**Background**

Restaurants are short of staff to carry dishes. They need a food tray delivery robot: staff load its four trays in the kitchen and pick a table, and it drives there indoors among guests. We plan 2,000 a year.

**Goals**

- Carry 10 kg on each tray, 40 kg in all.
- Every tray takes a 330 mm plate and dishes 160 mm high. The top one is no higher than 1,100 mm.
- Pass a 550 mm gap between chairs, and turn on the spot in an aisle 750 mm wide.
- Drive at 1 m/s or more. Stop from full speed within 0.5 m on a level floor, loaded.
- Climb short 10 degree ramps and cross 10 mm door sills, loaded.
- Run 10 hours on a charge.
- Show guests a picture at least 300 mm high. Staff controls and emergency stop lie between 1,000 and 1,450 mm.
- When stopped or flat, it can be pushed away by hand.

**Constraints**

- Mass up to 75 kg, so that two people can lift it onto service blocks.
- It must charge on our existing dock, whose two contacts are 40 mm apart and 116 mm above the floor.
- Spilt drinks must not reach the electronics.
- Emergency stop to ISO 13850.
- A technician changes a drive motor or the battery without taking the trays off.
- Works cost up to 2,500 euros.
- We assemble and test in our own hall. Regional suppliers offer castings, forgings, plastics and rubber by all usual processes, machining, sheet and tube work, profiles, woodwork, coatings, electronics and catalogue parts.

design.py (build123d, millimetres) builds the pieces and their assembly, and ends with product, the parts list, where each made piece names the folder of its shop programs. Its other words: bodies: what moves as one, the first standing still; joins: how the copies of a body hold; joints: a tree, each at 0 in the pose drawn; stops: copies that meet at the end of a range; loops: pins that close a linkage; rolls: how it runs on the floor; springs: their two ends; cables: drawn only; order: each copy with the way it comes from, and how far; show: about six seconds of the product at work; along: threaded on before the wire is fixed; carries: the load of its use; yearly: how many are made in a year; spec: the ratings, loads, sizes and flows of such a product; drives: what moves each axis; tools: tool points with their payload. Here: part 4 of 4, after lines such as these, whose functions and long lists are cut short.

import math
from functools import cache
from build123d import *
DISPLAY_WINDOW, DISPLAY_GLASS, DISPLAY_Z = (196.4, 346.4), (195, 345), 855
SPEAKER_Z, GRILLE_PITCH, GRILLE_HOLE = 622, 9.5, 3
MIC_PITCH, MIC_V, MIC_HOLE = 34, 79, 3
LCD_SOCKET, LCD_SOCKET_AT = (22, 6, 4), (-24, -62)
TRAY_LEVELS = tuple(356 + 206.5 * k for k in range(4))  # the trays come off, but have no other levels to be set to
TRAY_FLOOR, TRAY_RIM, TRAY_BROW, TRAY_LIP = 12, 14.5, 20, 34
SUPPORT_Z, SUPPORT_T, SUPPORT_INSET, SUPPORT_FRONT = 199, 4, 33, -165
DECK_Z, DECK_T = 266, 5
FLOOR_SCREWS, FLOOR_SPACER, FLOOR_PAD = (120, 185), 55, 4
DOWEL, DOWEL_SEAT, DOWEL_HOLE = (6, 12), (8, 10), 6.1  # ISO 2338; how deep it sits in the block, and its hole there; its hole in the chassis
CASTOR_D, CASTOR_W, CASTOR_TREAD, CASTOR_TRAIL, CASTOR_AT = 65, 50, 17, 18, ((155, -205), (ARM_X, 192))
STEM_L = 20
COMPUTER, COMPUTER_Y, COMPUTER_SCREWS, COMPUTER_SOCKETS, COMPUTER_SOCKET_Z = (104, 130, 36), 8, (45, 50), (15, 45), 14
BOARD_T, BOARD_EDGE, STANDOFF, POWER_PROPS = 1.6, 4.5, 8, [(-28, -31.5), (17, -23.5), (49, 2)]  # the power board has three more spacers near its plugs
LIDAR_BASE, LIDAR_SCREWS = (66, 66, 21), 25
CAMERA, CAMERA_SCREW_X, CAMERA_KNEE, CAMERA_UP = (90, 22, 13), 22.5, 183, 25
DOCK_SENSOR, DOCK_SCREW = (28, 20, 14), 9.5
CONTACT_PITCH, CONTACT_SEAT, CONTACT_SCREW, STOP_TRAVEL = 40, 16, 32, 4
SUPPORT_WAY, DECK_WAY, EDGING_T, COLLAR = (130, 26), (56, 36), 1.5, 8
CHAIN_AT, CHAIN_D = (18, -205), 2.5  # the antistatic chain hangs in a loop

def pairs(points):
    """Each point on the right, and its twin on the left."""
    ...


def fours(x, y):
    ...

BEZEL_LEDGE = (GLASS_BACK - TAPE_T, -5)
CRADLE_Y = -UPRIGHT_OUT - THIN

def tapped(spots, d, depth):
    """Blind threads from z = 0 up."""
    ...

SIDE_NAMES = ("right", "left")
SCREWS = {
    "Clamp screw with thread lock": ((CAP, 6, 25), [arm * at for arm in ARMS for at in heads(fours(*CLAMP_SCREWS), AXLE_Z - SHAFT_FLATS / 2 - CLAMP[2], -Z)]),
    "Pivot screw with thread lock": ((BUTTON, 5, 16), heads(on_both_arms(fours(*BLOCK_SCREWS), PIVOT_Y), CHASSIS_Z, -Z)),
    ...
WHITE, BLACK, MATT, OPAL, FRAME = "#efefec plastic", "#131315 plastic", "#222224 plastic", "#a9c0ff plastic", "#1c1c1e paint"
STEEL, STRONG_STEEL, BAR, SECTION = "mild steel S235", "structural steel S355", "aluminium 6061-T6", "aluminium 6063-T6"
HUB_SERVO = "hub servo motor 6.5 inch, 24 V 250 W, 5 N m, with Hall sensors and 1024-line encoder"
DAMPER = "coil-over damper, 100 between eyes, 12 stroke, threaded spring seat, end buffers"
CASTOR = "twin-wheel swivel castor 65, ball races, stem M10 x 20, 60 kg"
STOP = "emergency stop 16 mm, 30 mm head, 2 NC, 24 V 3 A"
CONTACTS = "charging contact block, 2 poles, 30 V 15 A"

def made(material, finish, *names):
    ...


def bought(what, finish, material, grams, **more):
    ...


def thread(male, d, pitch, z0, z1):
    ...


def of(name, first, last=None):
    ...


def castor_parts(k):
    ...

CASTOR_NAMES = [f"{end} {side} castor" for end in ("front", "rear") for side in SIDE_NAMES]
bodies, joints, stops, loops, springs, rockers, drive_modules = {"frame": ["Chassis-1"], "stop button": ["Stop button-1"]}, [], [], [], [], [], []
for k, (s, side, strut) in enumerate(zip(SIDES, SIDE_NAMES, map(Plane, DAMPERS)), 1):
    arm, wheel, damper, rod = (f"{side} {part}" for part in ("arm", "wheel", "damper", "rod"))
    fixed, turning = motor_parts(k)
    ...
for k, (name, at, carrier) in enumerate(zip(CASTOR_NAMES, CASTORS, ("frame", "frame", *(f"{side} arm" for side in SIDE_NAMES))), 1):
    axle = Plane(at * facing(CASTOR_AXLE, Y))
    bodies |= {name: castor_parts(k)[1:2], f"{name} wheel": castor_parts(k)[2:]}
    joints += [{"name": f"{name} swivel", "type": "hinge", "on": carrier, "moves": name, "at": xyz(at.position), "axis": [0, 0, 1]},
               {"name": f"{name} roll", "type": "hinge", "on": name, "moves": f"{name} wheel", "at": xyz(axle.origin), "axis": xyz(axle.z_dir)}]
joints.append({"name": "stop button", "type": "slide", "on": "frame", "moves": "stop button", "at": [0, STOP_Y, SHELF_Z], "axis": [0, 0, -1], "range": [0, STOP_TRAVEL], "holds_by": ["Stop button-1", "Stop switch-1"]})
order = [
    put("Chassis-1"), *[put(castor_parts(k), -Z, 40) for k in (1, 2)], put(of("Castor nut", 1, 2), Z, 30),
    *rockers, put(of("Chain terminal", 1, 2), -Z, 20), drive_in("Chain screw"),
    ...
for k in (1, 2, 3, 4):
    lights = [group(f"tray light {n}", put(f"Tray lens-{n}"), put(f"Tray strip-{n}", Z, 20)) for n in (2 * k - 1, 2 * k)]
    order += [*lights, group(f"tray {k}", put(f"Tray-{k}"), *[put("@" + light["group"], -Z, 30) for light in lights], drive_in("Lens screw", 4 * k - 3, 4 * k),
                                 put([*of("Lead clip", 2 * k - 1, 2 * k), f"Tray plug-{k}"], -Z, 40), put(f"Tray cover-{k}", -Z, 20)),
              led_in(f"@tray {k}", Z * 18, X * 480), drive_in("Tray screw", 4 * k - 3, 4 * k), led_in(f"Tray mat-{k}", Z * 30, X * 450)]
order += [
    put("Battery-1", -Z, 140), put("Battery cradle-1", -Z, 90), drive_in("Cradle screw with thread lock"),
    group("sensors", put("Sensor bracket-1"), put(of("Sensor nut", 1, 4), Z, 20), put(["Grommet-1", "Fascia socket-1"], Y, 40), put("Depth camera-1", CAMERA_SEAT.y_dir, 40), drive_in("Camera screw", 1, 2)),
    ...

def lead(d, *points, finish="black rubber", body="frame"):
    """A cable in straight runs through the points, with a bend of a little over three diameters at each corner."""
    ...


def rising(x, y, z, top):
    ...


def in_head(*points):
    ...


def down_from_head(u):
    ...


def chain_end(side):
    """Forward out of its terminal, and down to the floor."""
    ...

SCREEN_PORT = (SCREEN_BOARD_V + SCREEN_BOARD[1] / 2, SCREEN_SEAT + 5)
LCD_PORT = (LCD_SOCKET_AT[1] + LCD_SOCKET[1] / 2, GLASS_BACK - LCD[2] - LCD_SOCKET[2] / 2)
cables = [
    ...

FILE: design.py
    # Screen computer: display and speaker; touch screen and microphones, each with a service loop
    lead(4.5, *down_from_head(10), *rising(10, CRADLE_Y + 6, DISPLAY_Z + 145, DISPLAY_Z + 125)),
    lead(3, *down_from_head(5), *rising(5, CRADLE_Y + 16, DISPLAY_Z + 165, SPEAKER_Z + 22)),
    lead(1, *in_head(*[(LCD_SOCKET_AT[0], v, w) for v, w in (SCREEN_PORT, (65, SCREEN_PORT[1]), (65, LCD_PORT[1]), LCD_PORT)]), finish="orange plastic"),
    lead(2.5, *in_head(*[(u, v, SCREEN_PORT[1]) for u, v in ((28, SCREEN_PORT[0]), (28, 15), (115, 15), (115, 55), (MIC_PITCH, 55), (MIC_PITCH, MIC_V))], (MIC_PITCH, MIC_V, BEZEL_LEDGE[1] - 1.2))),
    # Antistatic chain, crimped in a ring terminal at each end; it is drawn as one strand
    lead(CHAIN_D, *chain_end(1), *chain_end(-1)[::-1], finish="steel"),
]


def travel(place, run=None):
    return {"roll": place, **{f"{name} roll": -round(math.degrees(2 * (run or place) / CASTOR_D)) for name in CASTOR_NAMES[:2]}}


product = {
    "name": "Four-tray food delivery robot",
    "yearly": 2000,
    "pieces": {
        **made(STRONG_STEEL, FRAME, "Chassis", "Deck"),
        **made(STEEL, FRAME, "Support plate"),
        **made(STEEL, "zinc steel", "Battery cradle", "Battery strap", "Sensor bracket", "Rear panel", "Display cradle", "Head bracket", "Camera bracket", "Skirt lug"),
        **made(STRONG_STEEL, "zinc steel", "Damper fork"),
        **made(BAR, "aluminium", "Lower post", "Upper post", "Shell post", "Swing arm", "Pivot block", "Shaft clamp"),
        **made("stainless steel 303", "stainless steel", "Pivot pin", "Damper pin"),
        **made(SECTION, "aluminium", "Column upright", "Spine upright"),
        **made(SECTION, FRAME, "Tray bracket"),
        "Foot bracket": {"folder": "tray_bracket", "material": SECTION, "finish": FRAME},
        **made("ABS", WHITE, "Front base shell", "Rear base shell", "Oval cap", "Column shell", "Spine shell", "Neck shell", "Head shell", "Head bezel"),
        **made("ABS", BLACK, "Band", "Right insert", "Left insert", "Right insert tip", "Left insert tip", "Fascia", "Front top cover", "Rear top cover"),
        **made("ABS", MATT, "Column liner", "Spine liner", "Neck liner", "Floor cover", "Tray cover"),
        **made("PC", BLACK, "Chin window", "Camera pane"),
        **made("PC", OPAL, "Lamp lens", "Tray lens"),
        **made("aluminium A380", FRAME, "Tray"),
        **made("silicone", "#2a2a2c rubber", "Tray mat"),
        **made("foam", "black rubber", "Battery pad", "Screen tape", "Display tape", "Display pad"),
        **made("FR4", "green plastic", "Power board", "Control board"),
        "Motor shaft": bought(HUB_SERVO, "steel", "steel C45", 130),
        "Motor stator": bought(HUB_SERVO, "steel", "electrical steel M400-50A", 950),
        "Motor winding": bought(HUB_SERVO, "copper", "copper", 500),
        "Motor encoder": bought(HUB_SERVO, "green plastic", "FR4", 30),
        "Motor rotor": bought(HUB_SERVO, "steel", "steel", 380),
        "Motor drum": bought(HUB_SERVO, FRAME, "aluminium A380", 420),
        "Motor cover": bought(HUB_SERVO, FRAME, "aluminium A380", 170),
        "Tyre": bought(HUB_SERVO, "black rubber", "rubber", 420),
        "Bearing inner ring": bought(HUB_SERVO, "steel", "bearing steel 100Cr6", 13),
        "Bearing outer ring": bought(HUB_SERVO, "steel", "bearing steel 100Cr6", 26),
        "Damper body": bought(DAMPER, "blackened steel", "steel", 100),
        "Damper rod": bought(DAMPER, "chrome", "steel", 70),
        "Damper spring": bought(DAMPER, "red paint", "spring steel", 23),
        "Castor stem": bought(CASTOR, "zinc steel", "steel", 60, threads=[thread(True, 10, 1.5, 1, STEM_L)]),
        "Castor hood": bought(CASTOR, MATT, "PA6-GF30", 60),
        "Castor wheel": bought(CASTOR, "#b8babd plastic", "PA6", 70),
        "Castor tread": bought(CASTOR, "#2a2a2c rubber", "TPU", 20),
        "Castor nut": {"bought": "ISO7040 M10"},
        "Dowel": {"bought": f"ISO2338 {DOWEL[0]}x{DOWEL[1]}"},
        "Pivot bush": bought("flanged composite bush 10 x 12 x 7, flange 18", "tin-plated steel", "mild steel strip with sintered bronze and PTFE lining", 2.87),  # sold oversize, for an H7 bore
        "Grommet": bought("open grommet for a 12 hole in 2 sheet", "black rubber", "rubber", 1, flexible=True),
        **{f"{name} grommet": bought(f"rubber edge grommet for a {way[0]} x {way[1]} slot in {t} plate", "black rubber", "rubber", grams, flexible=True)
           for name, way, t, grams in (("Support", SUPPORT_WAY, SUPPORT_T, 12), ("Deck", DECK_WAY, DECK_T, 6))},
        "Trunk clip": bought("cable clip for two cables, self-adhesive", MATT, "PA6", 2),  # its snap is drawn shut
        "Lead clip": bought("cable clip 3.5, self-adhesive", MATT, "PA6", 0.4),  # its snap is drawn shut
        **dict.fromkeys(("Arm clip", "Plate clip"), bought("stand-off cable clip 6.5, self-adhesive", MATT, "PA6", 2)),  # its snap is drawn shut
        "Chain terminal": bought("bare ring terminal 2.5 mm2, M4", "tin-plated steel", "copper", 1.2),
        "Sensor nut": {"bought": "CLINCH M4"},
        "Speaker nut": {"bought": "CLINCH M3"},
        "Pin clip": {"bought": "DIN6799 8"},
        "Standoff": bought("brass spacer M3 x 8, with stud", "brass", "brass C360", 1.78, threads=[thread(True, 3, 0.5, -0.75, -6), thread(False, 3, 0.5, STANDOFF, 2)]),
        "Floor spacer": bought("brass spacer M4 x 55, with stud", "brass", "brass C360", 19.6, threads=[thread(True, 4, 0.7, -1, -6), thread(False, 4, 0.7, FLOOR_SPACER, FLOOR_SPACER - 8)]),
        "Battery": bought("LiFePO4 battery 25.6 V 30 Ah, with protection board, thermistor, switch line and charge gauge on CAN", "#2b4f9e plastic", "ABS", 6000),
        "Servo driver": bought("dual servo driver 24 V, 15 A a motor, CAN, with stop input", "black paint", "aluminium", 450),
        "Navigation computer": bought("fanless computer 12 V 15 W", "aluminium", "aluminium", 600, threads=tapped(fours(*COMPUTER_SCREWS), 4, 8)),
        "Lidar": bought("360 degree lidar scanner 5 V 2 W", BLACK, "PC", 190, threads=tapped(fours(LIDAR_SCREWS, LIDAR_SCREWS), 4, 8)),
        "Depth camera": bought("depth camera, USB, 5 V 2 W", BLACK, "aluminium", 50, threads=tapped(pairs([(CAMERA_SCREW_X, 0)]), 3, 6)),
        "Ultrasonic sensor": bought("ultrasonic range sensor 5 V 0.1 W", "#55565a plastic", "ABS", 5),
        "Dock sensor": bought("infrared dock receiver with range sensor, 5 V 0.2 W", BLACK, "PC", 9, threads=tapped(pairs([(DOCK_SCREW, 0)]), 4, 10)),
        "Contact block": bought(CONTACTS, MATT, "PA6", 45, threads=tapped(pairs([(CONTACT_SCREW, 0)]), 4, 10)),
        "Charging contact": bought(CONTACTS, "brass", "brass C260", 9),
        "Main switch": bought("round rocker switch, 23 hole, 24 V 6 A", BLACK, "PA6", 8),
        "Freewheel switch": bought("rocker switch, 2 poles, 28.5 x 22 hole, 24 V 30 A", BLACK, "PA6", 16),
        "Stop switch": bought(STOP, "yellow plastic", "PA6", 12, threads=[thread(True, 16, 1, 0, -9.5)]),
        "Stop button": bought(STOP, "#c0281e plastic", "PA6", 8),
        "Stop nut": bought("panel nut M16 x 1", MATT, "PA6", 1, threads=[thread(False, 16, 1, 0, -4)]),
        "Display": bought("15.6 inch display 1920 x 1080, 12 V 8 W, with cover glass", "#0e1418 plastic", "glass", 850),
        "Touch screen": bought("10.1 inch touch display 1280 x 800, 12 V 3 W, with cover glass", "#08090b plastic", "glass", 450),
        "Screen computer": bought("single-board computer with Wi-Fi, 4G and amplifier, 12 V 6 W", "green plastic", "FR4", 70),
        "Microphone array": bought("four-microphone array, USB, 5 V 0.3 W", "green plastic", "FR4", 6),
        "Speaker": bought("speaker 66 mm, 4 ohm 5 W", "blackened steel", "steel", 140),
        "Lamp strip": bought("blue LED strip 12 V 0.5 W, self-adhesive", "#5078ff plastic", "FR4", 2),
        "Tray strip": bought("blue LED strip 12 V 1 W, self-adhesive", "#5078ff plastic", "FR4", 3),
        "Tray socket": bought("spring-pin socket, 2 poles, 12 V 2 A, self-adhesive", MATT, "PA6", 2),
        "Tray plug": bought("pad block for a spring-pin socket, 2 poles, 12 V 2 A, self-adhesive", MATT, "PA6", 3),
        "Fascia socket": bought("junction socket, 7 poles, 12 V 2 A, keyed, self-adhesive", MATT, "PA6", 7),
        **{name: {"bought": f"{standard} {'' if standard == 'TAPPING' else 'M'}{d}x{length}"} for name, ((standard, d, length), _) in SCREWS.items()},
    },
    "bodies": bodies,
    "joins": [
        *[[f"{part}-{k}", f"Pivot block-{(k + 1) // 2}", "press"] for part in ("Pivot bush", "Dowel") for k in (1, 2, 3, 4)],
        *[[f"Pin clip-{k}", pin_copy, "snap"] for k, pin_copy in enumerate(of("Pivot pin", 1, 4) + of("Damper pin", 1, 2), 1)],
        *[[f"{switch} switch-1", "Spine shell-1", "snap"] for switch in ("Main", "Freewheel")],
        *[[copy, "Contact block-1", "press"] for copy in of("Charging contact", 1, 2)],  # they come fixed in the bought block
        *[[copy, sheet, "press"] for copies, sheet in ((of("Sensor nut", 1, 4), "Sensor bracket-1"), (of("Speaker nut", 1, 4), "Display cradle-1")) for copy in copies],
        *[[a, b, "glue"] for a, b in (("Battery pad-1", "Battery strap-1"), ("Oval cap-1", "Front base shell-1"), ("Camera pane-1", "Fascia-1"), ("Fascia socket-1", "Sensor bracket-1"),
                                      *[(f"{side} {part}-1", f"{end} base shell-1") for side in ("Right", "Left") for part, end in (("insert tip", "Front"), ("insert", "Rear"))],
                                      ("Chin window-1", "Neck shell-1"), ("Screen tape-1", "Head bezel-1"), ("Touch screen-1", "Screen tape-1"), ("Microphone array-1", "Head bezel-1"),
                                      ("Display tape-1", "Column shell-1"), ("Display-1", "Display tape-1"), ("Display pad-1", "Display cradle-1"))],
        *[[f"Skirt lug-{k}", "Column shell-1" if k < 3 else "Spine shell-1", "glue"] for k in (1, 2, 3, 4)],  # with methacrylate, in a jig
        *[[copy, "Fascia-1", "glue"] for copy in of("Lamp lens", 1, 2) + of("Ultrasonic sensor", 1, 3)],
        *[[f"{a}-{k}", f"{b}-{k}", "glue"] for a, b, count in (("Lamp strip", "Lamp lens", 2), ("Tray strip", "Tray lens", 8), ("Tray cover", "Tray", 4), ("Tray plug", "Tray", 4), ("Arm clip", "Swing arm", 2)) for k in range(1, count + 1)],
        *[[f"Tray socket-{k}", f"Tray bracket-{k}", "glue"] for k in (1, 2, 3, 4)],
        *[[copy, plate, "glue"] for copies, plate in ((of("Trunk clip", 1, 4), "Display cradle-1"), (of("Trunk clip", 5, 7), "Spine upright-1"), (of("Plate clip", 1, 2), "Support plate-1")) for copy in copies],
        *[[f"Lead clip-{k}", f"Tray-{(k + 1) // 2}", "glue"] for k in range(1, 9)],
        *[[f"Tray mat-{k}", f"Tray-{k}", "rests"] for k in (1, 2, 3, 4)],
    ],
    "joints": joints,
    "stops": stops,
    "loops": loops,
    "springs": springs,
    "drives": [{"joint": f"{side} wheel", "by": [f"Motor stator-{k}", f"Motor rotor-{k}"], "rated": 5, "peak": 10, "speed": 830} for k, side in enumerate(SIDE_NAMES, 1)],
    "rolls": {"along": [0, -1, 0], "wheels": [[f"{side} wheel", f"Tyre-{k}"] for k, side in enumerate(SIDE_NAMES, 1)] + [[f"{CASTOR_NAMES[k - 1]} roll", *castor_parts(k)[3:]] for k in (3, 4)]},
    "tools": [{"on": f"Tray-{k}", "at": [0, 0, z + TRAY_FLOOR], "payload_kg": 10} for k, z in enumerate(TRAY_LEVELS, 1)],
    "carries": [{"on": [f"Tray-{k}"], "newtons": 100} for k in (1, 2, 3, 4)],
    "order": order,

    # Rails. 25.6 V from the battery, 20 A fuse on the power board; the main switch wakes the battery's protection board, which reports its charge and current by CAN.
    #   The dock sensor finds the dock and watches the rear; the dock charges at 8 A through three diodes, which with a bleeder keep the contacts dead, and the control board reads their voltage.
    #   Drives, 25.6 V, 8 A rated, 17 A peak: through the main relay to the servo driver, with a diode back to the battery for what the wheels feed in as they brake.
    #     The stop loop runs through one contact of the stop button and one pole of the freewheel switch to a transistor, which the control board switches. Only through that do the driver's precharge and the main relay's coil get power.
    #     The control board reads the drives' rail, so that it sees a welded contact; after a stop it waits for a reset on the screen.
    #     The stop button's other contact goes to the driver's stop input, which brakes at once, at 1.8 m/s2, without the control board. The main relay falls 1 to 2.7 s later.
    #     The braking relay, 30 A, is held by the drives' rail itself and falls at 13 to 15 V, after the driver has shut down at 18 V; the main relay's coil returns through it, so that it can't close on a short.
    # Fallen, it shorts the windings (0.7 N m/A, 0.4 ohm) through diodes and some 3 m of wire to the freewheel switch and back: loaded and without power the robot rolls down a 10 degree ramp at 0.7 m/s, with 9.5 A a motor.
    #     The freewheel switch's other pole opens that short, so that staff can wheel a stopped, switched-off or flat robot away with some 20 N.
    #     Each motor's lead carries its phases, Hall sensors and encoder; the driver takes its commands by CAN from the control board.
    #     Loaded, the rated torque climbs 5.5 degrees without end; a 10 degree ramp takes 8.3 N m a wheel, of the 10 that the motors give for a short time, and a floor friction of 0.4.
    #   Base, 12 V 2.7 A: navigation computer (1.75 A, with lidar and both cameras on its 5 V sockets), and control board (0.92 A: three sonars and the dock sensor at 5 V; two lamps and four tray lights behind a 1.1 A resetting fuse).
    #   Head, 12 V 1.8 A: screen computer, and from it touch screen, display, speaker and microphones; Ethernet links the two computers.
    "cables": cables,
    "show": [
        {"move": {f"{name} swivel": 90 for name in CASTOR_NAMES[:2]}, "seconds": 0.7},
        {"move": travel(900), "seconds": 2.6},
        {"light": True, "seconds": 0.6},
        {"move": {f"{name} swivel": 270 if k < 2 else 180 for k, name in enumerate(CASTOR_NAMES)}, "seconds": 0.8},
        {"move": travel(0, 1800), "seconds": 1.8},
    ],
    "spec": {"size": [490, 580, 1290], "grams": 66000, "volts": 25.6, "watts": 70, "run_hours": 10},
}
